Several of our machine-builder customers move slides and stops with air cylinders, and now want to set position, speed and force from the program. I'd like to offer them a light-duty electric cylinder: a rod pushed out and pulled back by a servo motor. Plan on 1,000 a year. Their slides need the full 350 mm of stroke and carry the side loads. We need 400 mm/s and 450 N steadily, push or pull, two shifts a day. A motor stalled against a jam must not damage anything, and the load must stay put when power fails. The rod may twist by 0.2 degrees each way at most.

It has to fit the machines they have. Retracted, stay within 750 mm from the back of the pivot to the tip of the rod thread, 175 mm wide and 80 mm deep without leads, and 7 kg with the motor. Front and rear faces take ISO 15552 size 40 brackets: 35 mm pilot, four M6 on a 38 mm square. At the back it pivots on a 12 mm pin in their eye brackets, which fit a 28 mm gap. Their rod eyes are M16 x 1.5 and need a threaded tip 32 mm long. They'll reuse their drop-in magnetic switches for 5 mm slots. Expect indoor dust and 5 to 40 °C, and let people grease it without taking it apart.

Use the 400 W servo we already buy: 60 mm square, 135 mm long, 50 mm spigot, 70 mm bolt circle, 14 x 30 mm shaft. It gives 1.27 N m at 3,000 rpm and 3.8 N m peak, and its brake holds rated torque. Aim for a works cost of 600 euros with the motor, without the drive. We're a machining shop: there's 10,000 euros for tooling, and two fitters with hand tools.

---

**What the motor and the speed leave open**

The motor is given, so I start with what turns its rotation into travel. A sliding screw is cheap, but with a 10 mm lead, 400 mm/s means 40 turns a second. On a 12 mm screw the flanks then rub at about 1.5 m/s, for two shifts a day. That wears into backlash, which spoils a programmed position. I take a ball screw.

The lead has a window. At 3,000 rpm, 400 mm/s needs at least 8 mm. At 1.27 N m and 85% efficiency, 450 N allows at most 15 mm (1.27 x 2π x 0.85 / 450). A 10 mm lead gives 500 mm/s and 1.27 x 2π x 0.85 / 0.010 = 680 N. I rate it at 540 N, which leaves a fifth for the belt, seals and guides.

The design load comes from the jam. At 3.8 N m the same sum gives 2,030 N, and everything between rod eye and pivot pin must carry that both ways.

**Folding the motor back**

In line, the motor would sit behind the screw. From the bearings' rear face to the tip of the rod thread I need 584 mm. Add at least 30 mm for the coupling, 135 mm of motor and 35 mm of clevis, and it comes to 784 mm. The limit is 750, and the thrust would also have to pass round the motor. So the motor lies beside the barrel and a belt joins the two shafts below.

Gears could do this too, but they want an oil-tight case and add backlash. The belt is a 5 mm round-tooth type, 15 mm wide, on two 24-tooth pulleys. Its peak pull is 3.8 / 0.0191 = 199 N, against an estimated 270 N allowed. A stock belt of 270 mm sets the centres at 75 mm. A 250 mm belt would bring them to 65 mm, and then only 1.25 mm of plate would remain between the pockets for the motor's fixings and the box's bolt holes.

The motor must slide to tighten the belt. Its screws pass through slots in a 10 mm plate into two steel nut bars underneath, and an M3 screw in the plate's end draws the outer bar. The travel is 2 mm each way, and the fitter needs only hex keys, with the box closed.

**Thrust from rod to pin**

Two 7200 angular contact bearings, back to back, hold the screw in a housing above the plate. A 4 mm thick lip takes the push and a threaded retainer takes the pull. The 12 mm screw has only a 1 mm shoulder above its 10 mm journal, so a hardened 16 mm spacer passes the load to the inner ring. When the rod pushes, housing, plate, box and clevis are simply squeezed together. When it pulls, four M5 screws hold the housing, six hold the box and four M6 hold the clevis.

Sections at 2,030 N:
- Rod, at the relief behind its piston thread, 16.6 outside and 14.5 inside: 51 mm², 40 MPa.
- Screw shoulder on the spacer: 35 mm², 59 MPa.
- Pivot pin in bending, load spread over a 28 mm eye: 1,015 x 13 / 168 = 79 MPa.
- Screw in compression, 380 mm free, 10 mm core: buckles at 7,000 N even with hinged ends.

The rod is hollow because the screw runs up inside it. A 16 mm screw with the same clearance would leave 0.75 mm of wall in a 20 mm rod, so 12 mm it is. With the rod home, about 390 mm of screw stands free above the nut. As a cantilever with a 10 mm core it would whirl near 2,850 rpm, below the motor's 3,000. An acetal bush on the screw's tip runs in the honed rod bore and stops that. It is still 11 mm inside the rod when the piston meets the front bumper.

**One profile for guiding, switching and bolting**

The nut turns the rod unless something holds it. Flats on the rod would rub in bush and wiper, and at 10 mm radius 0.2 degrees allows only 0.035 mm. I put two acetal keys in the piston instead, running in grooves of the barrel out to 21.8 mm radius. With a 6 mm key in a 6.06 mm groove the play is 0.03 / 21.8, or 0.08 degrees each way.

A round tube with tie rods would need those grooves cut from the full wall, plus clamps for the switches. A 53 mm square 6063 extrusion has the grooves, eight switch slots and four screw channels in one section, and its die fits the tooling money. An extruded groove can easily come out 0.1 mm too wide, and 0.08 / 21.8 would be 0.21 degrees of twist. So the grooves are extruded undersize and broached to 6.06 mm, and quotes must still show that the money covers both die and broach. The length adds up from inside: 350 mm of stroke, 5 mm of overtravel at each end, a 79 mm piston and 13 mm at each end for spigot and bumper make 465 mm.

At the front, the ISO bracket wants M6 on the 38 mm square where the barrel's own M5 screws sit. Sleeve screws with M6 threads in their heads let both share the four places.

**Making and buying**

At 1,000 a year, dies for casting the box and housings would use up the tooling budget, and every fit would still need machining. Cap, housing, plate, box and clevis are milled from 6061 bar and anodised. That asks for round pocket corners, through threads and related bores in one set-up. Steel would add about 1.3 kg to the box alone and break the 7 kg limit.

The piston is turned from 6061, and retainer, pin, rod end and tip bush are turned from bar. The rod is cut from hollow piston rod sold ground and hard chromed, so we only thread its ends, mill flats and hone the bore. Nut bars are sawn, keys milled from acetal strip, bumpers cut with a steel-rule die. We buy screw and nut, bearings, belt, pulleys, bush, wiper, rings, seals and fasteners.

**Putting it together**

1. Bearings, retainer and bumper go into the housing.
2. The tip bush goes on the screw and the piston on the nut. The rod and rod end are tightened against the rod's flats, then rings, magnet and keys go on.
3. The journal passes through the bearings and the lock nut clamps it. The barrel slides over the keys, and the plate is screwed up through the housing into the barrel.
4. The cap slides over the rod end, whose 19.6 mm head passes through the 20 mm bush.
5. The motor goes on loosely, belt and screw pulley slide on together, the hub is clamped and the belt tightened. Box, clevis and pin close it.

**Check against the brief**

- Stroke: met, 350 mm with 5 mm spare at each end.
- Speed: met, 500 mm/s at 3,000 rpm.
- Thrust: 540 N rated by calculation; friction to be tested.
- Two-shift duty: to be tested, above all wear of screw, keys, rings and belt. If 3.7 kN is the screw's dynamic rating, 450 N allows (3,700 / 450)³ = 556 million turns: 240 days of 16 hours at 400 mm/s without pause. We must ask for the customers' real travel, and find a stronger screw if it's too much.
- Stalled motor: in a steady stall the sections above see 79 MPa at most, and C45 yields at about 300. The screw's belt end, 8 mm with a keyway, isn't shown; torsion and belt pull must be worked out there. The manual must have the drive's overload trip set to the motor's data, so that it cuts the current before the motor overheats. The blow of running into a jam or a bumper at full speed is to be worked out from the motor's inertia, then tested.
- Holding without power: met while the belt is whole. 450 N needs at most 0.72 N m of the brake's 1.27. The brake sits ahead of the belt, so a broken belt drops a vertical load, and such machines need their own catch. The manual must demand it, and the customers have yet to be asked.
- Twist: met when new, 0.08 degrees of 0.2 at the drawn sizes. Tolerances and wear may add 0.046 mm each side, which the wear test must confirm.
- Length: met, 672 mm at home and 667 on the bumper.
- Width: met, 153 mm over the motor's power outlet, 155 with the motor drawn fully out, of 175.
- Depth: met, 70 mm of 80.
- Mass: met, about 6.2 kg. Some 4.5 kg of that is not motor, which is heavy for this thrust. It is the price of milled blocks and a thick-walled barrel.
- ISO faces, 12 mm pin, 28 mm gap, switch slots: met. At the front the M6 threads start 4.5 mm below the face, so bracket screws must be that much longer. Whether the piston's magnet trips the customers' switches is to be tested.
- Rod tip: met, M16 x 1.5 and 32 mm long, of which 3 mm is a relief.
- Dust and temperature: to be tested. The 1 mm O-rings seal on a land only 1.8 mm wide between key grooves and switch slots.
- Greasing: met, through a plugged port in the barrel, but only with the rod at home.
- Works cost: not costed; quotes and shop hours must be summed against 600 euros before release. The stock chromed rod, single extrusion, bought screw and lack of casting dies serve it.

Changing the belt means taking off the box, which carries the pivot, so the machine stops for that job.

design.py (build123d, millimetres) builds the pieces and their assembly, and ends with product, the parts list, where each made piece names the folder of its shop programs. Its other words: bodies: what moves as one, the first standing still; joins: how the copies of a body hold; joints: a tree, each at 0 in the pose drawn; after: joints that move first; holds_by: the pair that keeps a setting, or hand, or load; flexible: thin and springy; stops: copies that meet at the end of a range; couples: gears, screws, belts and cables; cables: drawn only; order: each copy with the way it comes from, and how far; show: about six seconds of the product at work; stands: false if it is held, hung or bolted down; mounted: what a wall, door or bench holds; along: threaded on before the wire is fixed; in_place: wound, tied or threaded where it sits; carries: the load of its use; yearly: how many are made in a year; spec: the ratings, loads, sizes and flows of such a product; harnesses: wires and cables with their ends, holds and runs, cut to length. Part 1 of 2:

FILE: design.py
"""Electric cylinder, size 40: ball screw 12 x 10, stroke 350, folded-back 400 W servo motor, rear clevis."""
import math

from build123d import *


# Barrel, cap and bearing housing
SIDE, SIDE_R, BOLT_SQUARE = 53, 4.5, 38
BARREL_L, CAP_L, HOUSING_L = 465, 28, 24
BOSS_D, BOSS_H, CAP_CBORE_D = 34.9, 20, 10  # pilot 35 d11, ISO 15552
CAP_CBORE_H, SLEEVE_D, SLEEVE_L, MOUNT_THREAD = 22.5, 9.5, 22, 16  # the cap's screws have the M6 threads of ISO 15552 in their heads
SLOT_AT, SLOT_MOUTH, FLUTE_AT, FLUTE_W = 12, 5.2, 18.75, 3.5  # T-slots for drop-in cylinder switches, 5 wide
SLOT_W, SLOT_DEPTH, SLOT_LIP, SLOT_R, FLUTE_DEPTH, DIE_R = 6.5, 4.5, 1.4, 1, 1, 0.3
BORE, KEYWAY_W, KEYWAY_R, BARREL_TAP, MOUTH_D, MOUTH_L = 40, 6.06, 22, 16, 41.5, 2.5
SPIGOT_D, SPIGOT_H, PILOT_D, PILOT_H = 39.95, 10, 39.8, 4
ORING_ID, ORING_CORD, ORING_GROOVE_W, ORING_GROOVE_H = 45, 1, 1.5, 0.75
BUMPER_D, BUMPER_ID, BUMPER_T, BUMPER_SEAT, BUMPER_GRIP = 36, 24, 6, 3, 0.6
WIPER_D, WIPER_H, WIPER_LIP = 26, 4, 1
BUSH_ID, BUSH_D, BUSH_L, BUSH_WAY_D, CAP_LAND_D, CAP_LAND_H = 20.04, 23, 25, 25, 21, 3
BUSH_Z = CAP_L + BOSS_H - WIPER_H - CAP_LAND_H - BUSH_L
M3_CORE, M3_CLEAR, M3_CBORE, M4_CORE = 2.5, 3.4, 6, 3.3
M5_CORE, M5_CLEAR, M5_CBORE, M6_CORE, M6_CLEAR, M6_CBORE = 4.2, 5.5, 9.5, 5, 6.6, 11
EDGE, LEAD_IN = 0.3, 0.5  # broken edges; 30 degree mouths of the bush's and bearings' seats
LEAD_IN_L = LEAD_IN / math.tan(math.radians(30))

# Screw bearings; heights from the housing's underside
BEARING_ID, BEARING_OD, BEARING_W, SHOULDER_D = 10, 30, 9, 25
BALL_D, BALLS = 4.76, 10
SPACER_D, SPACER_T, LOCK_NUT_D, LOCK_NUT_H = 16, 1.2, 18, 8
RETAINER_D, RETAINER_PITCH, RETAINER_ID, RETAINER_NOSE_D, RETAINER_NOSE = 33, 1.5, 18, 29.6, 5
RETAINER_RELIEF, SPANNER_HOLE, SPANNER_CIRCLE = 1, 3, 24
BEARING_TOP = 2 * BEARING_W
RETAINER_H = HOUSING_L + SPIGOT_H - BUMPER_SEAT - BEARING_TOP
HOUSING_TAP_Z = BEARING_TOP + RETAINER_NOSE - 3 * RETAINER_PITCH  # the tap's lead ends beside the retainer's plain nose
HOUSING_CORE_Z = HOUSING_TAP_Z - 2.5

# Ball screw and piston; heights from the piston's underside
STROKE, OVERTRAVEL, SCREW_D, LEAD, SCREW_L = 350, 5, 12, 10, 440
JOURNAL_THREAD, DRIVE_D, DRIVE_L, TIP_D, TIP_L = 11, 8, 30, 8, 12
KEY_W, KEY_L, KEY_SUNK, KEY_AT = 2, 18, 1.2, 12.5
ROD_ID = 14.5  # honed: the tip bush slides in it
TIP_BUSH_D, TIP_BUSH_ID, TIP_BUSH_L, AIRWAY_W, AIRWAY_DEPTH = ROD_ID - 0.08, TIP_D + 0.06, 11.8, 3, 1.2
NUT_D, NUT_L, NUT_NOSE_D, NUT_NOSE_L, NUT_SEAT = 25.5, 30, 20, 10, 32
TRAVEL = STROKE + 2 * OVERTRAVEL
END_ROOM = SPIGOT_H - BUMPER_SEAT + BUMPER_T
PISTON_D, PISTON_L = 39.4, BARREL_L - 2 * END_ROOM - TRAVEL
PISTON_TAP_Z, PISTON_CORE_Z, VENT_Z, VENT_D, SET_SCREW_Z = 45, 49, 47, 3, 14
GREASE_Z, GREASE_GROOVE_D, GREASE_GROOVE_W, NIPPLE_SEAT_D, NIPPLE_SEAT_R, NIPPLE_THREAD = 24, 27.5, 4, 8, 17.3, 3.5
PORT_Z = END_ROOM + OVERTRAVEL + GREASE_Z  # in the barrel, over the nipple when the rod is at home
RING_GROOVE_D, RING_GROOVE_W, RING_D, RING_Z = 37, 6, 39.92, (4, PISTON_L - 10)
MAGNET_ID, MAGNET_D, MAGNET_W, MAGNET_Z = 33, 39, 4, 60
GUIDE_W, GUIDE_L, GUIDE_H, GUIDE_FLOOR, GUIDE_Z, GUIDE_GRIP = 6, 44, 5.8, 16, 35, 0.05

# Rod and rod end (rod thread M16 x 1.5, 32 long, ISO 15552)
ROD_SIZE, ROD_OUT = 20, 15
ROD_D = ROD_SIZE - 0.03  # hollow piston rod, sold ground and hard chromed to f7
ROD_PILOT, ROD_THREAD_D, ROD_THREAD_L, ROD_RELIEF_D, RELIEF_W = 8, 18, 20, 16.6, 2
ROD_FLATS, ROD_FLATS_L, ROD_FLATS_Z = 18, 12, 40
STUD_D, STUD_PITCH, STUD_L, STUD_RELIEF_D, STUD_RELIEF_W = 16, 1.5, 32, 13.7, 3
HEAD_L, HEAD_CHAMFER, FLATS, FLATS_L = 13, 0.5, 17, 10
HEAD_D = 19.6  # under the rod's size: only a thread centres the head, and the bush slides over it
TAIL_D, TAIL_L, TAIL_RELIEF_D, ROD_TAP, ROD_CORE = 16, 18, 14.5, 21, 24

# Belt drive (motor face: servo 60)
CENTRES, BOX_L, BOX_H, BOX_R, BOX_END, PLATE_T = 75, 150, 38, 5, 35, 10
BOX_W, BOX_FLOOR, HUB_POCKET_D, HUB_POCKET_H = 70, MOUNT_THREAD, 32, 12
POCKET_X, POCKET_L, POCKET_W, POCKET_R = -36, 132, 48, 10
BOX_BOLT, END_BOLT, BOX_CBORE_H, PLATE_CBORE_H = 28.5, -86, 7.5, 5.5
TAKE_UP, MOTOR_SLOT_W, BAR_SLOT_L, BAR_SLOT_W, BAR_SLOT_R, BAR_SLOT_H = 2, 50.2, 64, 16, 3, 6.5
NUT_BAR_L, NUT_BAR_W, NUT_BAR_T, DRAW_CBORE_H = 60, 10, 5, 3.5
DRAW_Z = BAR_SLOT_H - NUT_BAR_T / 2
PITCH, TEETH, BELT_W, BELT_LAND, BELT_BACK = 5, 24, 15, 0.57, 1.17  # HTD 5M
FLANGE_D, FLANGE_T, PULLEY_FACE, PLAIN_FACE, HUB_D, HUB_L = 42, 1.5, 17, 18, 28, 8
CLAMP_L, CLAMP_SLIT, CLAMP_AT, CLAMP_SEAT = 10, 1, 8.5, 3.5
PITCH_R = PITCH * TEETH / (2 * math.pi)
BOX_X = BOX_END - BOX_L / 2
MOTOR_SIDE, MOTOR_L, MOTOR_FLANGE, MOTOR_SEAMS, MOTOR_FLAT = 60, 135, 7, (70, 112.5), 37
MOTOR_CIRCLE, MOTOR_SPIGOT_D, MOTOR_SPIGOT_H, SHAFT_D, SHAFT_L, SHAFT_KEY = 70, 50, 3, 14, 30, 5
MOTOR_BOLT = MOTOR_CIRCLE / 2 * math.sin(math.radians(45))
OUTLET_W, OUTLET_H, OUTLET_Z, ENCODER_OUTLET_W, ENCODER_OUTLET_H = 36, 13, (41, 74), 24, 9
PLUG_PITCH, PLUG_BODY, PLUG_NOSE = 4.2, 14.5, 9

# Clevis (ISO 15552 size 40)
CLEVIS_W, CLEVIS_R, CLEVIS_T, CLEVIS_GAP, PIVOT, LUG_R, PIN_HOLE = 52, 3, 10, 28, 25, 10, 12
MOUNT_D, MOUNT_H, RECESS_D, RECESS_H, CLEVIS_CBORE_H = BOSS_D, 4, 35, 4.5, 6
PIN_D, PIN_L = 11.95, 60
CLIP_D, CLIP_GROOVE, CLIP_AT = 11.5, 1.1, CLEVIS_W / 2 + 0.2  # DIN 471 circlips keep the pin in

# Heights in the product, rod retracted
Z_BOX = LUG_R + PIVOT
Z_PLATE = Z_BOX + BOX_H
Z_DECK = Z_PLATE + PLATE_T
Z_BARREL = Z_DECK + HOUSING_L
Z_CAP = Z_BARREL + BARREL_L
Z_NOSE = Z_CAP + CAP_L + BOSS_H
Z_PISTON = Z_BARREL + END_ROOM
Z_ROD = Z_PISTON + PISTON_L - ROD_PILOT - ROD_THREAD_L
Z_HEAD = Z_NOSE + ROD_OUT - HEAD_L
Z_SCREW = Z_DECK + BEARING_TOP + SPACER_T
Z_TIP = Z_SCREW + SCREW_L
Z_BELT = Z_DECK - SHAFT_L + PLAIN_FACE / 2  # the motor's pulley is set flush with the shaft's end
Z_DRIVE = Z_BELT + PULLEY_FACE / 2 + FLANGE_T
JOURNAL_L = Z_SCREW - Z_DRIVE
ROD_L = Z_HEAD - Z_ROD
BELT_TO_HUB = PLAIN_FACE / 2 + HUB_L / 2
BELT_TO_CLAMP = PULLEY_FACE / 2 + FLANGE_T + CLAMP_SLIT + CLAMP_L / 2

CORNERS = [(x * BOLT_SQUARE / 2, y * BOLT_SQUARE / 2) for x, y in ((1, 1), (-1, 1), (-1, -1), (1, -1))]
BOX_BOLTS = [(x, side * BOX_BOLT) for x in (BOX_BOLT, -BOX_BOLT, END_BOLT) for side in (1, -1)]
NUT_BARS = [(side * MOTOR_BOLT - CENTRES, 0) for side in (-1, 1)]
MOTOR_BOLTS = [(x, side * MOTOR_BOLT) for x, _ in NUT_BARS for side in (1, -1)]  # the motor's screws
Z_POWER, Z_ENCODER = Z_DECK + 31, Z_DECK + 109
POWER_PLUG, BRAKE_PLUG, ENCODER_PLUG = (-CENTRES - 90, 0, Z_POWER), (-CENTRES - 90, -10, Z_POWER), (-CENTRES - 85, 0, Z_ENCODER)


def disc(d, z0, z1, mode=Mode.ADD):
    """A round boss or bore between two heights, at the current locations."""
    with Locations((0, 0, (z0 + z1) / 2)):
        Cylinder(d / 2, abs(z1 - z0), mode=mode)


def bore(d, z0, z1):
    disc(d, z0, z1, Mode.SUBTRACT)


def rim(part, d, z):
    """The circular edge of that diameter at that height."""
    return part.edges().filter_by(GeomType.CIRCLE).filter_by(lambda e: abs(2 * e.radius - d) < 0.001 and abs(e.arc_center.Z - z) < 0.001)


def turned(*outline):
    """A closed outline of (diameter, z), revolved about z."""
    with BuildPart() as part:
        with BuildSketch(Plane.XZ):
            Polygon(*[(d / 2, z) for d, z in outline], align=None)
        revolve(axis=Axis.Z)
    return part.part


def ring(inner, outer, height):
    return turned((inner, 0), (outer, 0), (outer, height), (inner, height))


def funnel(d, mouth_d, z, length):
    """The cone that leads from a mouth at z into a bore of d; length runs along z."""
    return turned((0, z), (mouth_d, z), (d, z + length), (0, z + length))


def on_back(z):
    """A place on the axis whose z points to the product's back."""
    return Pos(0, 0, z) * Rot(-90, 0, 0)


def key_seat(side):
    """The floor of a guide key's pocket in the piston."""
    return Plane((side * GUIDE_FLOOR, 0, GUIDE_Z), x_dir=(0, 0, 1), z_dir=(side, 0, 0))


# ---------------------------------------------------------------- made pieces

def barrel_section(bore_d=BORE, keyway_w=KEYWAY_W):
    with BuildSketch() as grooves:  # of one face: two switch slots and two flutes
        with Locations((-SLOT_AT, SIDE / 2), (SLOT_AT, SIDE / 2)):
            Rectangle(SLOT_MOUTH, 2 * SLOT_DEPTH)
            with Locations((0, -SLOT_LIP)):
                Rectangle(SLOT_W, SLOT_DEPTH - SLOT_LIP, align=(Align.CENTER, Align.MAX))
        with Locations((-FLUTE_AT, SIDE / 2), (FLUTE_AT, SIDE / 2)):
            Rectangle(FLUTE_W, 2 * FLUTE_DEPTH)
        fillet(grooves.vertices().group_by(Axis.Y)[0], SLOT_R)
    with BuildSketch() as section:
        RectangleRounded(SIDE, SIDE, SIDE_R)
        with PolarLocations(0, 4):
            add(grooves.sketch, mode=Mode.SUBTRACT)
        on_faces = [v for v in section.vertices() if min(abs(v.X), abs(v.Y)) < SIDE / 2 - SIDE_R - 0.1]
        fillet([v for v in on_faces if max(abs(v.X), abs(v.Y)) > SIDE / 2 - SLOT_LIP - 0.1], DIE_R)
        Circle(bore_d / 2, mode=Mode.SUBTRACT)
        Rectangle(2 * KEYWAY_R, keyway_w, mode=Mode.SUBTRACT)
        with Locations(*CORNERS):
            Circle(M5_CORE / 2, mode=Mode.SUBTRACT)
    return section.sketch


def make_barrel():
    with BuildPart() as barrel:
        extrude(barrel_section(), amount=BARREL_L)
        with Locations(*CORNERS):
            bore(5, 0, BARREL_TAP)
            bore(5, BARREL_L - BARREL_TAP, BARREL_L)
        for z, way in ((0, 1), (BARREL_L, -1)):  # lead-ins for the guide rings
            add(funnel(BORE, MOUTH_D, z, way * MOUTH_L), mode=Mode.SUBTRACT)
        with Locations(on_back(END_ROOM)):  # M5 for the breather
            bore(5, 0, SIDE / 2)
        with Locations(on_back(PORT_Z)):  # M6 port for the grease gun's needle nozzle
            bore(6, 0, SIDE / 2)
    return barrel.part


def end_block(length):
    """What cap and housing share: a square block below z = 0, with the barrel's spigot, O-ring groove and bumper seat above."""
    with BuildPart() as block:
        with BuildSketch():
            RectangleRounded(SIDE, SIDE, SIDE_R)
            with Locations(*CORNERS):
                Circle(M5_CLEAR / 2, mode=Mode.SUBTRACT)
        extrude(amount=-length)
        groove_d = ORING_ID + 2 * ORING_CORD
        with Locations((0, 0, -ORING_GROOVE_H)):
            add(ring(groove_d - 2 * ORING_GROOVE_W, groove_d, ORING_GROOVE_H), mode=Mode.SUBTRACT)
        disc(SPIGOT_D, 0, SPIGOT_H)
        chamfer(rim(block, SPIGOT_D, SPIGOT_H), 0.5)
        bore(BUMPER_D, SPIGOT_H - BUMPER_SEAT, SPIGOT_H)
    return block.part


def make_front_cap():
    nose = CAP_L + BOSS_H
    with BuildPart() as cap:
        add(end_block(CAP_L), rotation=(180, 0, 0))
        disc(BOSS_D, CAP_L, nose)
        chamfer(rim(cap, BOSS_D, nose), 0.5)
        bore(WIPER_D, nose - WIPER_H, nose)
        bore(CAP_LAND_D, 0, nose)
        bore(BUSH_D, BUSH_Z, BUSH_Z + BUSH_L)
        bore(BUSH_WAY_D, -SPIGOT_H, BUSH_Z)
        add(funnel(BUSH_D, BUSH_D + 2 * LEAD_IN, BUSH_Z, LEAD_IN_L), mode=Mode.SUBTRACT)
        with Locations(*CORNERS):
            bore(CAP_CBORE_D, CAP_L - CAP_CBORE_H, CAP_L)
    return cap.part


def make_bearing_housing():
    top = HOUSING_L + SPIGOT_H
    with BuildPart() as housing:
        with Locations((0, 0, HOUSING_L)):
            add(end_block(HOUSING_L))
        disc(PILOT_D, -PILOT_H, 0)
        chamfer(rim(housing, PILOT_D, -PILOT_H), 0.5)
        bore(RETAINER_D, HOUSING_TAP_Z, top)
        bore(RETAINER_D - RETAINER_PITCH, HOUSING_CORE_Z, top)
        bore(BEARING_OD, 0, top)
        add(funnel(BEARING_OD, BEARING_OD + 2 * LEAD_IN, HOUSING_CORE_Z, -LEAD_IN_L), mode=Mode.SUBTRACT)
        bore(SHOULDER_D, -PILOT_H, top)
    return housing.part


def make_bearing_retainer():
    with BuildPart() as retainer:
        disc(RETAINER_NOSE_D, 0, RETAINER_NOSE)
        disc(RETAINER_D, RETAINER_NOSE, RETAINER_H)
        chamfer(rim(retainer, RETAINER_D, RETAINER_NOSE), 1)
        bore(RETAINER_ID, 0, RETAINER_H)
        bore(SHOULDER_D, 0, RETAINER_RELIEF)  # clears the inner ring and seal
        with PolarLocations(SPANNER_CIRCLE / 2, 2):
            Hole(SPANNER_HOLE / 2)
    return retainer.part


def make_bumper():
    return ring(BUMPER_ID, BUMPER_D + BUMPER_GRIP, BUMPER_T)


def make_tip_bush():
    with BuildPart() as bush:
        disc(TIP_BUSH_D, 0, TIP_BUSH_L)
        chamfer(rim(bush, TIP_BUSH_D, TIP_BUSH_L), 0.8)
        bore(TIP_BUSH_ID, 0, TIP_BUSH_L)
        with Locations((TIP_BUSH_D / 2, 0, TIP_BUSH_L / 2)):  # lets the air in the rod pass
            Box(2 * AIRWAY_DEPTH, AIRWAY_W, TIP_BUSH_L, mode=Mode.SUBTRACT)
    return bush.part


def make_piston():
    with BuildPart() as piston:
        disc(PISTON_D, 0, PISTON_L)
        chamfer(piston.edges().filter_by(GeomType.CIRCLE), 0.5)
        with Locations(*[(0, 0, z) for z in RING_Z]):
            add(ring(RING_GROOVE_D, BORE, RING_GROOVE_W), mode=Mode.SUBTRACT)
        with Locations((0, 0, MAGNET_Z)):
            add(ring(MAGNET_ID, BORE, MAGNET_W), mode=Mode.SUBTRACT)
        bore(NUT_D, 0, NUT_SEAT)
        bore(NUT_NOSE_D, 0, PISTON_TAP_Z)
        bore(NUT_NOSE_D - 1, 0, PISTON_CORE_Z)
        bore(ROD_THREAD_D, 0, PISTON_L)
        bore(ROD_SIZE, PISTON_L - ROD_PILOT, PISTON_L)
        chamfer(rim(piston, NUT_D, 0) + rim(piston, ROD_SIZE, PISTON_L), 0.5)
        for side in (1, -1):  # key pockets; a hook spanner holds in them while nut and rod are tightened
            with BuildSketch(key_seat(side)):
                SlotOverall(GUIDE_L, GUIDE_W - GUIDE_GRIP)
            extrude(amount=GUIDE_H, mode=Mode.SUBTRACT)
        bore(GREASE_GROOVE_D, GREASE_Z - GREASE_GROOVE_W / 2, GREASE_Z + GREASE_GROOVE_W / 2)  # feeds the nut's grease hole at any angle
        with Locations(on_back(GREASE_Z)):
            bore(NIPPLE_SEAT_D, NIPPLE_SEAT_R, BORE / 2)
        with Locations(on_back(GREASE_Z), on_back(SET_SCREW_Z)):
            bore(4, 0, BORE / 2)
        with Locations(on_back(VENT_Z)):  # vents the rod
            bore(VENT_D, 0, BORE / 2)
    return piston.part


def make_guide_key():
    with BuildPart() as key:
        with BuildSketch():
            SlotOverall(GUIDE_L, GUIDE_W)
        extrude(amount=GUIDE_H)
        chamfer(key.edges().group_by(Axis.Z)[-1], EDGE)
    return key.part


def make_rod():
    with BuildPart() as rod:
        disc(ROD_THREAD_D, 0, ROD_THREAD_L - RELIEF_W)
        disc(ROD_RELIEF_D, 0, ROD_THREAD_L)
        disc(ROD_D, ROD_THREAD_L, ROD_L)
        chamfer(rim(rod, ROD_THREAD_D, 0), 0.7)
        bore(ROD_ID, 0, ROD_L)
        bore(TAIL_D - 1, ROD_L - ROD_CORE, ROD_L)
        bore(TAIL_D, ROD_L - ROD_TAP, ROD_L)
        chamfer(rim(rod, ROD_D, ROD_L), EDGE)
        with Locations((0, 0, ROD_FLATS_Z)), GridLocations(0, ROD_FLATS + 2, 1, 2):  # spanner flats, which never reach the bush
            Box(ROD_SIZE, 2, ROD_FLATS_L, mode=Mode.SUBTRACT)
    return rod.part


def make_rod_end():
    top, run_out = HEAD_L + STUD_L, (ROD_SIZE - FLATS) / 2
    with BuildPart() as end:
        disc(TAIL_D, -TAIL_L, -RELIEF_W)
        disc(TAIL_RELIEF_D, -RELIEF_W, 0)
        disc(HEAD_D, 0, HEAD_L)
        disc(STUD_RELIEF_D, HEAD_L, top)
        disc(STUD_D, HEAD_L + STUD_RELIEF_W, top)
        chamfer(rim(end, STUD_D, top) + rim(end, TAIL_D, -TAIL_L), 1)
        chamfer(rim(end, HEAD_D, HEAD_L), HEAD_CHAMFER)  # leads bush and wiper on
        with BuildSketch(Plane.YZ):  # spanner flats that run out at 45 degrees
            Polygon((FLATS / 2, HEAD_L), (FLATS / 2, HEAD_L - FLATS_L), (ROD_SIZE / 2, HEAD_L - FLATS_L - run_out), (ROD_SIZE / 2, HEAD_L), align=None)
            mirror(about=Plane.YZ)
        extrude(amount=ROD_SIZE, both=True, mode=Mode.SUBTRACT)
    return end.part


def make_motor_plate():
    with BuildPart() as plate:
        with BuildSketch():
            with Locations((BOX_X, 0)):
                RectangleRounded(BOX_L, BOX_W, BOX_R)
        extrude(amount=PLATE_T)
        with BuildSketch():  # the motor slides to tighten the belt
            with Locations((-CENTRES, 0)):
                SlotCenterToCenter(2 * TAKE_UP, MOTOR_SLOT_W)
            with Locations(*MOTOR_BOLTS):
                SlotCenterToCenter(2 * TAKE_UP, M5_CLEAR)
        extrude(amount=PLATE_T, mode=Mode.SUBTRACT)
        with BuildSketch():  # its nut bars slide with it
            with Locations(*NUT_BARS):
                RectangleRounded(BAR_SLOT_W, BAR_SLOT_L, BAR_SLOT_R)
        extrude(amount=BAR_SLOT_H, mode=Mode.SUBTRACT)
        with Locations(Pos(BOX_END - BOX_L, 0, DRAW_Z) * Rot(0, 90, 0)):  # a screw draws the outer bar
            bore(M3_CBORE, 0, DRAW_CBORE_H)
            bore(M3_CLEAR, 0, BAR_SLOT_W)
        Hole(BORE / 2)
        with Locations(*CORNERS):
            Hole(M5_CLEAR / 2)
            bore(M5_CBORE, 0, PLATE_CBORE_H)
        with Locations(*BOX_BOLTS):
            Hole(5 / 2)  # M5
    return plate.part


def make_nut_bar():
    with BuildPart() as bar:
        Box(NUT_BAR_W, NUT_BAR_L, NUT_BAR_T)
        with GridLocations(0, 2 * MOTOR_BOLT, 1, 2):
            Hole(5 / 2)  # M5
        with Locations(Rot(0, 90, 0)):
            Hole(3 / 2)  # M3
    return bar.part


def make_belt_box():
    with BuildPart() as box:
        with BuildSketch():
            with Locations((BOX_X, 0)):
                RectangleRounded(BOX_L, BOX_W, BOX_R)
        extrude(amount=BOX_H)
        with BuildSketch(Plane.XY.offset(BOX_FLOOR)):
            with Locations((POCKET_X, 0)):
                RectangleRounded(POCKET_L, POCKET_W, POCKET_R)
        extrude(amount=BOX_H, mode=Mode.SUBTRACT)
        bore(HUB_POCKET_D, BOX_FLOOR - HUB_POCKET_H, BOX_FLOOR)
        disc(MOUNT_D, -MOUNT_H, 0)  # ISO 15552 size 40 rear face
        chamfer(rim(box, MOUNT_D, -MOUNT_H), 0.5)
        with Locations(*CORNERS):
            bore(6, 0, BOX_FLOOR)
        with Locations(*BOX_BOLTS):
            Hole(M5_CLEAR / 2)
            bore(M5_CBORE, 0, BOX_CBORE_H)
    return box.part


def make_clevis():
    with BuildPart() as clevis:
        with BuildSketch():
            RectangleRounded(CLEVIS_W, CLEVIS_W, CLEVIS_R)
        extrude(amount=-CLEVIS_T)
        with BuildSketch(Plane.XZ):  # the lugs
            with Locations((0, -PIVOT)):
                Circle(LUG_R)
                Rectangle(2 * LUG_R, PIVOT - CLEVIS_T, align=(Align.CENTER, Align.MIN))
                Circle(PIN_HOLE / 2, mode=Mode.SUBTRACT)
        extrude(amount=CLEVIS_W / 2, both=True)
        with Locations((0, 0, -CLEVIS_T)):
            Box(CLEVIS_W, CLEVIS_GAP, 2 * PIVOT, align=(Align.CENTER, Align.CENTER, Align.MAX), mode=Mode.SUBTRACT)
        bore(RECESS_D, -RECESS_H, 0)
        with Locations(*CORNERS):
            Hole(M6_CLEAR / 2)
            bore(M6_CBORE, -CLEVIS_T, CLEVIS_CBORE_H - CLEVIS_T)
    return clevis.part


def make_pivot_pin():
    with BuildPart() as pin:
        Cylinder(PIN_D / 2, PIN_L)
        chamfer(pin.edges().filter_by(GeomType.CIRCLE), 1)
        with Locations((0, 0, CLIP_AT), (0, 0, -CLIP_AT - CLIP_GROOVE)):
            add(ring(CLIP_D, PIN_HOLE, CLIP_GROOVE), mode=Mode.SUBTRACT)
    return pin.part


# ---------------------------------------------------------------- bought pieces

def make_motor():
    half, (brake_z, encoder_z), (outlet_low, outlet_high) = MOTOR_SIDE / 2, MOTOR_SEAMS, OUTLET_Z
    with BuildSketch() as frame:  # a square with bevelled corners, hollowed for the screws
        Rectangle(MOTOR_SIDE, MOTOR_SIDE)
        with PolarLocations(0, 4):
            Polygon((half, MOTOR_FLAT / 2), (half, half), (MOTOR_FLAT / 2, half), (22.5, 22.5), align=None, mode=Mode.SUBTRACT)
        with PolarLocations(MOTOR_CIRCLE / 2, 4, 45):
            Circle(4.8, mode=Mode.SUBTRACT)
    with BuildPart() as motor:
        with BuildSketch():
            RectangleRounded(MOTOR_SIDE, MOTOR_SIDE, 4)
            with PolarLocations(MOTOR_CIRCLE / 2, 4, 45):
                Circle(M5_CLEAR / 2, mode=Mode.SUBTRACT)
        extrude(amount=MOTOR_FLANGE)
        chamfer(motor.faces().sort_by(Axis.Z)[-1].outer_wire().edges(), 0.4)
        for low, high, bevel in ((MOTOR_FLANGE, brake_z, 0.4), (brake_z, encoder_z, 0.4), (encoder_z, MOTOR_L, 1.5)):  # stator, brake, encoder cover
            with BuildSketch(Plane.XY.offset(low)):
                add(frame.sketch)
            extrude(amount=high - low)
            chamfer(motor.edges().group_by(Axis.Z)[-1], bevel)
        with PolarLocations(0, 4):  # tie bolts: heads in the encoder cover, ends in the flange
            with Locations((17, -27, encoder_z + 2.5)):
                Box(11.5, 7.5, 5, mode=Mode.SUBTRACT)
            with Locations((15, -30, 2)):
                Box(7.5, 7.5, 5, mode=Mode.SUBTRACT)
            with Locations((15, -26.5)):
                disc(5.5, encoder_z - 1, encoder_z + 4)
        with Locations((25, 12), (25, -12)):  # cover screws
            disc(5, MOTOR_L - 1, MOTOR_L + 1)
        with BuildSketch(Plane.XZ):  # power outlet
            Polygon((-half, outlet_low), (-half, outlet_high), (-half - 5, outlet_high), (-half - OUTLET_H, outlet_high - 8), (-half - OUTLET_H, outlet_low), align=None)
        extrude(amount=OUTLET_W / 2, both=True)
        with BuildSketch(Plane.XY.offset(outlet_low)):
            Polygon((-half - 5, OUTLET_W / 2), (-half - OUTLET_H, OUTLET_W / 2), (-half - OUTLET_H, OUTLET_W / 2 - 3), align=None)
            mirror(about=Plane.XZ)
        extrude(amount=outlet_high - outlet_low, mode=Mode.SUBTRACT)
        with Locations((-half - 5.5, 0)):
            bore(9, outlet_low, outlet_low + 14)
        with BuildSketch(Plane.XZ):  # encoder outlet
            with Locations((-half, (encoder_z + MOTOR_L) / 2)):
                RectangleRounded(2 * ENCODER_OUTLET_H, MOTOR_L - encoder_z - 1, 6)
        extrude(amount=ENCODER_OUTLET_W / 2, both=True)
        with Locations(Pos(-half, 0, 0) * Rot(0, -90, 0)):  # the outlets' screws
            with Locations((outlet_low + 12, 15), (outlet_low + 12, -15)):
                bore(7.5, 5, OUTLET_H)
                disc(5.5, 5, 7.5)
            with Locations((MOTOR_L - 10, 8), (MOTOR_L - 10, -8)):
                disc(5.5, 5, ENCODER_OUTLET_H + 2.5)
        disc(MOTOR_SPIGOT_D - 0.03, -MOTOR_SPIGOT_H, 0)
        bore(SHAFT_D + 0.2, -MOTOR_SPIGOT_H, encoder_z)
    return motor.part


def make_motor_shaft():
    with BuildPart() as shaft:
        disc(SHAFT_D, -SHAFT_L, MOTOR_SEAMS[1] - 2)
        chamfer(rim(shaft, SHAFT_D, -SHAFT_L), 0.5)
        with BuildSketch(Plane((4, 0, -16.5), x_dir=(0, 0, 1), z_dir=(1, 0, 0))):  # its key
            SlotOverall(24, SHAFT_KEY)
        extrude(amount=SHAFT_KEY)
    return shaft.part


def make_plug(columns, rows):
    """A crimp housing with its latch on top; the wires enter at x = 0."""
    width, height = columns * PLUG_PITCH + 1.4, rows * PLUG_PITCH + 1.4
    with BuildPart() as plug:
        with BuildSketch(Plane.YZ):
            Rectangle(width, height)
        extrude(amount=-PLUG_BODY)
        with BuildSketch(Plane.YZ):
            Rectangle(width, height + 3)
        extrude(amount=-1)
        with BuildSketch(Plane.YZ.offset(-PLUG_BODY)):
            with GridLocations(PLUG_PITCH, PLUG_PITCH, columns, rows):
                RectangleRounded(3.7, 3.7, 0.8)
                Circle(1.1, mode=Mode.SUBTRACT)
        extrude(amount=-PLUG_NOSE)
        with BuildSketch(Plane.XZ):
            with Locations((0, height / 2)):
                Polygon((-14, 0), (-12, 0), (-12, 2), (-6, 3), (-6, 4.2), (-12, 3.2), (-20, 3.2), (-20, 2), (-18.5, 1), (-18.5, 2), (-14, 2), align=None)
        extrude(amount=1.7, both=True)
    return plug.part


def toothed_wheel(width):
    """A pulley's teeth, with their middle at z = 0."""
    tip_r = PITCH_R - BELT_LAND
    with BuildPart() as wheel:
        with BuildSketch():
            Circle(tip_r)
            with PolarLocations(tip_r - 0.6, TEETH):
                Circle(1.55, mode=Mode.SUBTRACT)
        extrude(amount=width / 2, both=True)
    return wheel.part


def keyed_bore(shaft_d, key_w, keyway_r):
    Hole(shaft_d / 2)
    Box(keyway_r, key_w, 4 * PULLEY_FACE, align=(Align.MIN, Align.CENTER, Align.CENTER), mode=Mode.SUBTRACT)


def make_motor_pulley():
    """It has no flanges, so the belt slides on from its end."""
    with BuildPart() as pulley:
        add(toothed_wheel(PLAIN_FACE))
        disc(HUB_D, PLAIN_FACE / 2, PLAIN_FACE / 2 + HUB_L)
        keyed_bore(SHAFT_D, SHAFT_KEY, MOTOR_KEYWAY_R)
        with Locations(Pos(0, 0, BELT_TO_HUB) * Rot(0, 90, 0), on_back(BELT_TO_HUB)):
            bore(5, 0, HUB_D)
    return pulley.part


def make_screw_pulley():
    """Its flanges guide the belt. The slit hub clamps the screw without play; the key only backs it up."""
    face, back, hub_l = PULLEY_FACE / 2, PULLEY_FACE / 2 + FLANGE_T, CLAMP_SLIT + CLAMP_L
    with BuildPart() as pulley:
        add(toothed_wheel(PULLEY_FACE))
        disc(FLANGE_D, -back, -face)
        disc(FLANGE_D, face, back)
        disc(HUB_D, back, back + hub_l)
        keyed_bore(DRIVE_D, KEY_W, SCREW_KEY_R + 0.2)
        with Locations((0, 0, back)):
            Box(HUB_D, CLAMP_SLIT, hub_l, align=(Align.MAX, Align.CENTER, Align.MIN), mode=Mode.SUBTRACT)
            Box(2 * HUB_D, HUB_D, CLAMP_SLIT, align=(Align.CENTER, Align.MIN, Align.MIN), mode=Mode.SUBTRACT)
        with Locations(Pos(-CLAMP_AT, 0, 0) * on_back(BELT_TO_CLAMP)):
            bore(4, -HUB_D, 0)
            bore(4.5, 0, HUB_D)
            bore(7.5, CLAMP_SEAT, HUB_D)
    return pulley.part


def make_belt():
    land_r = PITCH_R - BELT_LAND
    tooth_r = land_r - 0.55
    with BuildPart() as belt:
        with BuildSketch():
            SlotCenterToCenter(CENTRES, 2 * (PITCH_R + BELT_BACK))
            SlotCenterToCenter(CENTRES, 2 * land_r, mode=Mode.SUBTRACT)
            with GridLocations(PITCH, 2 * tooth_r, CENTRES // PITCH + 1, 2):
                Circle(1.45)
            for side in (1, -1):
                with Locations((side * CENTRES / 2, 0)), PolarLocations(tooth_r, TEETH // 2 - 1, 360 / TEETH - side * 90, 180 - 360 / TEETH):
                    Circle(1.45)
        extrude(amount=BELT_W / 2, both=True)
    return belt.part


def make_ball_screw():
    with BuildPart() as screw:
        disc(SCREW_D, 0, SCREW_L)  # the ball track
        disc(BEARING_ID, -JOURNAL_L, 0)
        disc(DRIVE_D, -JOURNAL_L - DRIVE_L, 0)
        disc(TIP_D, SCREW_L, SCREW_L + TIP_L)
        bore(4, SCREW_L + TIP_L - 10, SCREW_L + TIP_L)
        with BuildSketch(Plane.XY.offset(-JOURNAL_L - DRIVE_L)):  # a key holds the screw here while the lock nut is tightened
            RegularPolygon(2, 6, major_radius=False)
        extrude(amount=4, mode=Mode.SUBTRACT)
        with Locations(Pos(DRIVE_D / 2 - KEY_SUNK, 0, -JOURNAL_L - KEY_AT) * Rot(0, 90, 0)):
            add(make_key(), mode=Mode.SUBTRACT)
    return screw.part


def make_ball_nut():
    with BuildPart() as nut:
        disc(NUT_D - 0.02, -NUT_L, 0)
        disc(NUT_NOSE_D, 0, NUT_NOSE_L)
        Hole(SCREW_D / 2)
        with PolarLocations(9, 2):  # for a pin spanner
            bore(3, -NUT_L, 4 - NUT_L)
        with Locations(on_back(GREASE_Z - NUT_SEAT)):  # grease hole into the ball track
            bore(2.5, 0, NUT_D)
    return nut.part


def make_grease_nipple():  # with its check ball left out
    with BuildPart() as nipple:
        with BuildSketch():
            RegularPolygon(2.5, 6, major_radius=False)
        extrude(amount=2)
        disc(4, -NIPPLE_THREAD, 0)
        bore(1.5, -NIPPLE_THREAD, 2)
        add(funnel(1.5, 4, 2, -1.2), mode=Mode.SUBTRACT)
    return nipple.part


def make_key():
    with BuildPart() as key:
        with BuildSketch():
            SlotOverall(KEY_L, KEY_W)
        extrude(amount=KEY_W)
    return key.part


def make_outer_ring():
    mean = (BEARING_ID + BEARING_OD) / 2
    with BuildPart() as outer:  # the high shoulder lies at its back, z = 0
        add(ring(mean + 0.94 * BALL_D, BEARING_OD, BEARING_W))
        add(ring(mean + 0.4 * BALL_D, BEARING_OD, BEARING_W / 2))
        with Locations((0, 0, BEARING_W / 2)):
            Torus(mean / 2, 0.52 * BALL_D, mode=Mode.SUBTRACT)
        with Locations((0, 0, 0.4), (0, 0, BEARING_W - 1.2)):  # seals
            add(ring(mean - 0.58 * BALL_D, BEARING_OD - 1, 0.8))
    return outer.part


def make_inner_ring():  # with the balls and without their cage
    mean = (BEARING_ID + BEARING_OD) / 2
    with BuildPart() as inner:
        add(ring(BEARING_ID, mean - 0.6 * BALL_D, BEARING_W))
        with Locations((0, 0, BEARING_W / 2)), PolarLocations(mean / 2, BALLS):
            Sphere(BALL_D / 2)
    return inner.part


def make_lock_nut():
    with BuildPart() as nut:
        add(ring(BEARING_ID, LOCK_NUT_D, LOCK_NUT_H))
        with PolarLocations(LOCK_NUT_D / 2, 3, 60):
            Box(3, 3, 3 * LOCK_NUT_H, mode=Mode.SUBTRACT)
        with PolarLocations(0, 3), Locations(Pos(0, 0, LOCK_NUT_H / 2) * Rot(0, 90, 0)):  # locking screws, a little sunk
            bore(3, LOCK_NUT_D / 2 - 1, LOCK_NUT_D)
    return nut.part


def make_wiper():
    top = WIPER_H + WIPER_LIP
    return turned((ROD_D + 1.5, 0), (WIPER_D, 0), (WIPER_D, WIPER_H), (ROD_D + 3, WIPER_H), (ROD_D + 1.5, top), (ROD_D, top), (ROD_D, WIPER_H), (ROD_D + 1.5, 2))


def make_split_ring(inner, outer, height):
    """A guide or magnet ring, which opens at its joint to go over the piston."""
    with BuildPart() as split:
        add(ring(inner, outer, height))
        Box(1.5, outer, 3 * height, align=(Align.CENTER, Align.MAX, Align.CENTER), mode=Mode.SUBTRACT)
    return split.part


def make_breather():
    with BuildPart() as breather:
        with BuildSketch():
            RegularPolygon(4, 6, major_radius=False)
        extrude(amount=3)
        disc(6.5, 3, 4)  # porous disc
        disc(5, -4, 0)
        bore(2.5, -4, 3)
    return breather.part


def make_o_ring():
    with BuildPart() as o_ring:
        Torus((ORING_ID + ORING_CORD) / 2, ORING_CORD / 2)
    return o_ring.part


def make_circlip():
    with BuildPart() as clip:
        with BuildSketch():
            with Locations((0, 0.4)):
                Circle(CLIP_D / 2 + 1.4)
            with Locations((-3.3, -6.3), (3.3, -6.3)):
                Circle(2)
                Circle(0.85, mode=Mode.SUBTRACT)
            Circle(CLIP_D / 2, mode=Mode.SUBTRACT)
            Rectangle(3.3, CLIP_D, align=(Align.CENTER, Align.MAX), mode=Mode.SUBTRACT)
        extrude(amount=1)
    return clip.part


def make_socket_screw(d, length, head_d=0):
    """A cap screw with its head above z = 0, or a set screw with its top there."""
    top, key = (d, {3: 2.5, 4: 3, 5: 4, 6: 5}[d]) if head_d else (0, d / 2)
    with BuildPart() as screw:
        disc(d, -length, 0)
        chamfer(rim(screw, d, -length), 0.1 * d)
        if head_d:
            disc(head_d, 0, top)
            chamfer(rim(screw, head_d, top), 0.08 * d)
        with BuildSketch(Plane.XY.offset(top)):
            RegularPolygon(key / 2, 6, major_radius=False)
        extrude(amount=-d / 2, mode=Mode.SUBTRACT)
    return screw.part


def make_sleeve_screw():
    with BuildPart() as screw:
        disc(5, -20, 0)
        disc(SLEEVE_D, 0, SLEEVE_L)
        chamfer(rim(screw, 5, -20) + rim(screw, SLEEVE_D, SLEEVE_L), 0.5)
        bore(6, SLEEVE_L - MOUNT_THREAD - 1, SLEEVE_L)
        with BuildSketch(Plane.XY.offset(SLEEVE_L)):
            RegularPolygon(3.05, 6, major_radius=False)
        extrude(amount=-4, mode=Mode.SUBTRACT)
    return screw.part


def make_port_plug():
    with BuildPart() as plug:
        with BuildSketch(Plane.XZ):
            with BuildLine():
                Polyline((2.1, 3.3), (0, 3.3), (0, -6), (2.4, -6), (3, -5.4), (3, 0), (5.25, 0), (5.25, 0.5))
                RadiusArc((5.25, 0.5), (2.1, 3.3), -5.5)
            make_face()
        revolve(axis=Axis.Z)
        with BuildSketch(Plane.XY.offset(3.3)):
            RegularPolygon(2, 6, major_radius=False)
        extrude(amount=-2.2, mode=Mode.SUBTRACT)
    return plug.part


def thread(male, d, pitch, start, end):
    start, end = [p if isinstance(p, tuple) else (0, 0, p) for p in (start, end)]
    return {"male": male, "d": d, "pitch": pitch, "from": start, "to": end}


def copies(name, count):
    return [f"{name}-{k + 1}" for k in range(count)]


def put(names, way=None, travel=0):
    step = {"put": names.split(", ") if isinstance(names, str) else names}
    return {**step, "from": way, "travel": travel} if way else step

MOTOR_KEY_R, SCREW_KEY_R = SHAFT_D / 2 + 2, DRIVE_D / 2 - KEY_SUNK + KEY_W  # tops of the keys
MOTOR_KEYWAY_R = MOTOR_KEY_R + 0.3
FLIP = Rot(180, 0, 0)

if __name__ == "__main__":
    outer_ring, inner_ring, spacer, bumper, o_ring = make_outer_ring(), make_inner_ring(), ring(BEARING_ID, SPACER_D, SPACER_T), make_bumper(), make_o_ring()
    guide_ring, guide_key, circlip, nut_bar = make_split_ring(RING_GROOVE_D, RING_D, RING_GROOVE_W - 0.2), make_guide_key(), make_circlip(), make_nut_bar()
    m5x16, m5x40, m6x16 = make_socket_screw(5, 16, 8.5), make_socket_screw(5, 40, 8.5), make_socket_screw(6, 16, 10)
    set_screw, sleeve_screw = make_socket_screw(5, 5), make_sleeve_screw()
    motor, pivot, backs = Pos(-CENTRES, 0, Z_DECK), Pos(0, 0, LUG_R) * Rot(90, 0, 0), Pos(0, 0, Z_DECK + BEARING_W)
    motor_pulley, screw_pulley = Pos(-CENTRES, 0, Z_BELT), Pos(0, 0, Z_BELT) * FLIP
    assembly = Compound(children=[
        Pos(0, 0, Z_DECK) * make_bearing_housing(),  # Bearing housing-1
        Pos(0, 0, Z_BARREL) * make_barrel(),  # Barrel-1
        Pos(0, 0, Z_CAP) * make_front_cap(),  # Front cap-1
        Pos(0, 0, Z_PLATE) * make_motor_plate(),  # Motor plate-1
        Pos(0, 0, Z_BOX) * make_belt_box(),  # Belt box-1
        Pos(0, 0, Z_BOX) * make_clevis(),  # Clevis-1
        pivot * make_pivot_pin(),  # Pivot pin-1
        *[pivot * Pos(0, 0, z) * circlip for z in (CLIP_AT + 0.05, -CLIP_AT - 1.05)],  # Circlip
        Pos(0, 0, Z_CAP + BUSH_Z) * ring(BUSH_ID, BUSH_D, BUSH_L),  # Rod bush-1
        Pos(0, 0, Z_NOSE - WIPER_H) * make_wiper(),  # Wiper-1
        *[Pos(0, 0, z) * bumper for z in (Z_PISTON - BUMPER_T, Z_CAP - END_ROOM)],  # Bumper
        *[Pos(0, 0, z) * o_ring for z in (Z_BARREL - ORING_GROOVE_H / 2, Z_CAP + ORING_GROOVE_H / 2)],  # O-ring
        Pos(0, SIDE / 2, Z_BARREL) * on_back(END_ROOM) * make_breather(),  # Breather-1
        Pos(0, SIDE / 2, Z_BARREL) * on_back(PORT_Z) * make_port_plug(),  # Port plug-1
        *[backs * turn * outer_ring for turn in (FLIP, Pos())],  # Bearing outer ring
        *[backs * turn * inner_ring for turn in (FLIP, Pos())],  # Bearing inner ring
        Pos(0, 0, Z_DECK + BEARING_TOP) * make_bearing_retainer(),  # Bearing retainer-1
        *[Pos(0, 0, Z_DECK + z) * spacer for z in (BEARING_TOP, -SPACER_T)],  # Spacer
        Pos(0, 0, Z_DECK - SPACER_T) * FLIP * make_lock_nut(),  # Lock nut-1
        Pos(0, 0, Z_SCREW) * make_ball_screw(),  # Ball screw-1
        Pos(0, 0, Z_PISTON + NUT_SEAT) * make_ball_nut(),  # Ball nut-1
        Pos(0, 0, Z_TIP + 0.1) * make_tip_bush(),  # Tip bush-1
        Pos(0, 0, Z_TIP + TIP_L) * ring(4.3, 12, 1),  # Tip washer-1
        Pos(0, 0, Z_TIP + TIP_L + 1) * make_socket_screw(4, 8, 7),  # Tip screw-1
        Pos(0, 0, Z_PISTON) * make_piston(),  # Piston-1
        Pos(0, NUT_D / 2 + 5.99, Z_PISTON) * on_back(SET_SCREW_Z) * make_socket_screw(4, 6),  # Nut set screw-1
        Pos(0, NIPPLE_SEAT_R, Z_PISTON) * on_back(GREASE_Z) * make_grease_nipple(),  # Grease nipple-1
        *[Pos(0, 0, Z_PISTON + z + 0.1) * guide_ring for z in RING_Z],  # Guide ring
        Pos(0, 0, Z_PISTON + MAGNET_Z + 0.1) * make_split_ring(MAGNET_ID, MAGNET_D, MAGNET_W - 0.2),  # Magnet ring-1
        *[Pos(0, 0, Z_PISTON) * key_seat(side).location * guide_key for side in (1, -1)],  # Guide key
        Pos(0, 0, Z_ROD) * make_rod(),  # Rod-1
        Pos(0, 0, Z_HEAD) * make_rod_end(),  # Rod end-1
        motor * make_motor(),  # Motor-1
        motor * make_motor_shaft(),  # Motor shaft-1
        Pos(POWER_PLUG) * make_plug(2, 2),  # Power plug-1
        Pos(BRAKE_PLUG) * make_plug(1, 2),  # Brake plug-1
        Pos(ENCODER_PLUG) * make_plug(3, 3),  # Encoder plug-1
        motor_pulley * make_motor_pulley(),  # Motor pulley-1
        screw_pulley * make_screw_pulley(),  # Screw pulley-1
        Pos(DRIVE_D / 2 - KEY_SUNK, 0, Z_DRIVE - KEY_AT) * Rot(0, 90, 0) * make_key(),  # Pulley key-1
        screw_pulley * Pos(-CLAMP_AT, CLAMP_SEAT, 0) * on_back(BELT_TO_CLAMP) * make_socket_screw(4, 12, 7),  # Clamp screw-1
        *[motor_pulley * Pos(0, 0, BELT_TO_HUB) * turn * Pos(0, 0, r + 5) * set_screw for turn, r in ((Rot(0, 90, 0), MOTOR_KEY_R), (Rot(-90, 0, 0), SHAFT_D / 2))],  # Pulley set screw
        Pos(-CENTRES / 2, 0, Z_BELT) * make_belt(),  # Belt-1
        *[Pos(x, y, Z_CAP + CAP_L - CAP_CBORE_H) * sleeve_screw for x, y in CORNERS],  # Cap screw
        *[Pos(x, y, Z_PLATE + PLATE_CBORE_H) * FLIP * m5x40 for x, y in CORNERS],  # Housing screw
        *[Pos(x, y, Z_BOX + BOX_CBORE_H) * FLIP * m5x40 for x, y in BOX_BOLTS],  # Box screw
        *[Pos(x, y, Z_BOX - CLEVIS_T + CLEVIS_CBORE_H) * FLIP * m6x16 for x, y in CORNERS],  # Clevis screw
        *[Pos(x, y, Z_DECK + MOTOR_FLANGE) * m5x16 for x, y in MOTOR_BOLTS],  # Motor screw
        *[Pos(x, y, Z_PLATE + DRAW_Z) * nut_bar for x, y in NUT_BARS],  # Nut bar
        Pos(BOX_END - BOX_L + DRAW_CBORE_H, 0, Z_PLATE + DRAW_Z) * Rot(0, -90, 0) * make_socket_screw(3, 16, 5.5),  # Tension screw-1
    ])

UP, DOWN, LEFT, RIGHT, FRONT, BACK = (0, 0, 1), (0, 0, -1), (-1, 0, 0), (1, 0, 0), (0, -1, 0), (0, 1, 0)
ALU, ANODISED = "aluminium 6061-T6", "aluminium"
MOTOR = "AC servo motor 60 flange, 230 V 400 W, 3000 rpm, 24 V brake, absolute encoder, with leads"
SCREW = "ball screw and nut 12 x 10, C7, thread 440 long, nut 25.5 x 40 with M20 x 1 nose and grease hole, ends machined, 3.7 kN"
BEARING = "angular contact bearing 7200 B-2RS, 10 x 30 x 9, 40 deg, sealed and greased, matched back to back (DB) with light preload"
POWER_EXIT, POWER_ELBOW, POWER_FORK = (-CENTRES - 35, 0, Z_DECK + 55), (-CENTRES - 35, 0, Z_POWER), (-CENTRES - 80, 0, Z_POWER)
ENCODER_EXIT, ENCODER_ELBOW = (-CENTRES - 39, 0, Z_ENCODER + 10), (-CENTRES - 61, 0, Z_ENCODER)
POWER_CORES = [("U", "power.1", "red", 2.8), ("V", "power.2", "white", 2.8), ("W", "power.3", "black", 2.8), ("PE", "power.4", "green-yellow", 0),
               ("BRAKE+", "brake.1", "yellow", 0.4), ("BRAKE-", "brake.2", "blue", 0.4)]
ENCODER_CORES = [("BAT+", "1", "red"), ("BAT-", "2", "pink"), ("FG", "3", "screen"), ("DATA+", "4", "blue"), ("DATA-", "5", "violet"), ("+5V", "7", "white"), ("0V", "8", "black")]
TURNS, THRUST, PEAK_LOAD, PEAK_TORQUE = 360 * TRAVEL / LEAD, 540, 2030, 3.8  # peaks: the motor stalled

product = {
    "name": "Electric cylinder, folded-back servo motor, stroke 350",
    "yearly": 1000,
    "pieces": {
        "Barrel": {"folder": "barrel", "material": "aluminium 6063-T6", "finish": ANODISED},
        "Front cap": {"folder": "front_cap", "material": ALU, "finish": ANODISED},
        "Bearing housing": {"folder": "bearing_housing", "material": ALU, "finish": ANODISED, "threads": [thread(False, RETAINER_D, RETAINER_PITCH, HOUSING_TAP_Z, BEARING_TOP + RETAINER_H)]},
        "Bearing retainer": {"folder": "bearing_retainer", "material": ALU, "finish": ANODISED, "threads": [thread(True, RETAINER_D, RETAINER_PITCH, RETAINER_NOSE, RETAINER_H)]},
        "Motor plate": {"folder": "motor_plate", "material": ALU, "finish": "#bebeb2 anodised aluminium"},
        "Belt box": {"folder": "belt_box", "material": ALU, "finish": ANODISED},
        "Clevis": {"folder": "clevis", "material": ALU, "finish": ANODISED},
        "Pivot pin": {"folder": "pivot_pin", "material": "steel C45", "finish": "zinc steel"},
        "Nut bar": {"folder": "nut_bar", "material": "mild steel S235", "finish": "zinc steel"},
        "Bumper": {"folder": "bumper", "material": "rubber PU", "finish": "#a8402c rubber"},
        "Tip bush": {"folder": "tip_bush", "material": "acetal (POM)", "finish": "white plastic"},
        "Guide key": {"folder": "guide_key", "material": "acetal (POM)", "finish": "white plastic"},
        "Piston": {"folder": "piston", "material": ALU, "finish": "aluminium", "threads": [thread(False, ROD_THREAD_D, 1, PISTON_CORE_Z, PISTON_L - ROD_PILOT), thread(False, NUT_NOSE_D, 1, NUT_SEAT, PISTON_TAP_Z)]},
        "Rod": {"folder": "rod", "material": "steel C45", "finish": "chrome", "threads": [thread(True, ROD_THREAD_D, 1, 0, ROD_THREAD_L - RELIEF_W), thread(False, TAIL_D, 1, ROD_L - ROD_TAP, ROD_L)]},
        "Rod end": {"folder": "rod_end", "material": "free-cutting steel 11SMnPb30", "finish": "nickel",
                    "threads": [thread(True, TAIL_D, 1, -TAIL_L, -RELIEF_W), thread(True, STUD_D, STUD_PITCH, HEAD_L + STUD_RELIEF_W, HEAD_L + STUD_L)]},
        "Motor": {"bought": MOTOR, "material": "aluminium and steel", "finish": "#e6e6e6 paint", "grams": 1450},
        "Motor shaft": {"bought": MOTOR, "material": "steel C45", "finish": "steel", "grams": 200},
        "Power plug": {"bought": MOTOR, "material": "PA6", "finish": "white plastic", "grams": 3},
        "Brake plug": {"bought": MOTOR, "material": "PA6", "finish": "white plastic", "grams": 2},
        "Encoder plug": {"bought": MOTOR, "material": "PA6", "finish": "white plastic", "grams": 5},
        "Ball screw": {"bought": SCREW, "material": "bearing steel", "finish": "bright steel", "grams": 380,
                       "threads": [thread(True, SCREW_D, LEAD, 0, SCREW_L), thread(True, BEARING_ID, 1, -JOURNAL_L, JOURNAL_THREAD - JOURNAL_L), thread(False, 4, 0.7, SCREW_L + TIP_L - 10, SCREW_L + TIP_L)]},
        "Ball nut": {"bought": SCREW, "material": "bearing steel", "finish": "grey steel", "grams": 105, "threads": [thread(False, SCREW_D, LEAD, -NUT_L, NUT_NOSE_L), thread(True, NUT_NOSE_D, 1, 0, NUT_NOSE_L)]},
        "Bearing outer ring": {"bought": BEARING, "material": "bearing steel 100Cr6", "finish": "ground steel", "grams": 17},
        "Bearing inner ring": {"bought": BEARING, "material": "bearing steel 100Cr6", "finish": "ground steel", "grams": 14},
        "Lock nut": {"bought": "precision lock nut M10 x 1, 18 x 8, radial screws", "material": "alloy steel 42CrMo4", "finish": "blackened steel", "grams": 10, "threads": [thread(False, BEARING_ID, 1, 0, LOCK_NUT_H)]},
        "Spacer": {"bought": "support washer DIN 988 SS 10 x 16 x 1.2, hardened and ground", "material": "spring steel", "finish": "ground steel", "grams": 1.2},
        "Motor pulley": {"bought": "timing pulley HTD 5M, 24 teeth, 15 mm belt, no flanges, bore 14, keyway", "material": "aluminium 6061", "finish": "aluminium", "grams": 48,
                         "threads": [thread(False, 5, 0.8, (MOTOR_KEYWAY_R, 0, BELT_TO_HUB), (HUB_D / 2, 0, BELT_TO_HUB)), thread(False, 5, 0.8, (0, SHAFT_D / 2, BELT_TO_HUB), (0, HUB_D / 2, BELT_TO_HUB))]},
        "Screw pulley": {"bought": "timing pulley HTD 5M, 24 teeth, 15 mm belt, two flanges, clamping hub, bore 8, keyway", "material": "aluminium 6061", "finish": "aluminium", "grams": 67,
                         "threads": [thread(False, 4, 0.7, (-CLAMP_AT, -CLAMP_SLIT / 2, BELT_TO_CLAMP), (-CLAMP_AT, -11, BELT_TO_CLAMP))]},
        "Belt": {"bought": "timing belt round-tooth 5 mm, 15 wide, endless, 270 long, 54 teeth", "material": "rubber", "finish": "black rubber", "grams": 14, "flexible": True},
        "Pulley key": {"bought": "parallel key DIN6885 A 2 x 2 x 18, steel C45", "material": "steel C45", "finish": "bright steel", "grams": 0.55},
        "Rod bush": {"bought": "wrapped composite bush 20 x 23 x 25", "material": "mild steel strip with sintered bronze and PTFE lining", "finish": "tin-plated steel", "grams": 19},
        "Wiper": {"bought": "press-in rod wiper 20 x 26 x 4, NBR on a steel case", "material": "rubber NBR", "finish": "light grey rubber", "grams": 3},
        "Guide ring": {"bought": "split piston guide ring 40 x 37 x 5.8, PTFE", "material": "PTFE", "finish": "#d8c8a0 plastic", "grams": 2, "flexible": True},
        "Magnet ring": {"bought": "split rubber-bonded ferrite magnet ring 39 x 33 x 3.8", "material": "rubber NBR with ferrite", "finish": "dark brown rubber", "grams": 5},
        "Breather": {"bought": "flat breather M5 x 4, brass, hexagon 8, sintered bronze disc", "material": "brass", "finish": "brass", "grams": 2, "threads": [thread(True, 5, 0.8, -4, 0)]},
        "Grease nipple": {"bought": "funnel grease nipple M4, hexagon 5, for a needle nozzle", "material": "steel", "finish": "zinc steel", "grams": 0.5, "threads": [thread(True, 4, 0.7, -NIPPLE_THREAD, 0)]},
        "Circlip": {"bought": "shaft circlip DIN 471 12 x 1, groove 11.5 x 1.1", "material": "spring steel", "finish": "zinc steel", "grams": 0.5, "flexible": True},
        "Tip washer": {"bought": "large washer ISO7093 M4, 12 x 1, zinc steel", "material": "steel", "finish": "zinc steel", "grams": 0.8},
        "O-ring": {"bought": "ORING 45x1"},
        "Tip screw": {"bought": "ISO4762 M4x8"},
        "Nut set screw": {"bought": "ISO4026 M4x6"},
        "Pulley set screw": {"bought": "ISO4026 M5x5"},
        "Clamp screw": {"bought": "ISO4762 M4x12"},
        "Port plug": {"bought": "ISO7380 M6x6"},
        "Cap screw": {"bought": "cylinder cap sleeve screw M5 x 20, head 9.5 x 22 with female M6 and hexagon socket 6, steel 8.8", "material": "steel", "finish": "zinc steel", "grams": 11,
                      "threads": [thread(True, 5, 0.8, -20, 0), thread(False, 6, 1, SLEEVE_L - MOUNT_THREAD - 1, SLEEVE_L - 4)]},
        "Housing screw": {"bought": "ISO4762 M5x40"},
        "Box screw": {"bought": "ISO4762 M5x40"},
        "Clevis screw": {"bought": "ISO4762 M6x16"},
        "Motor screw": {"bought": "ISO4762 M5x16"},
        "Tension screw": {"bought": "ISO4762 M3x16"},
    },
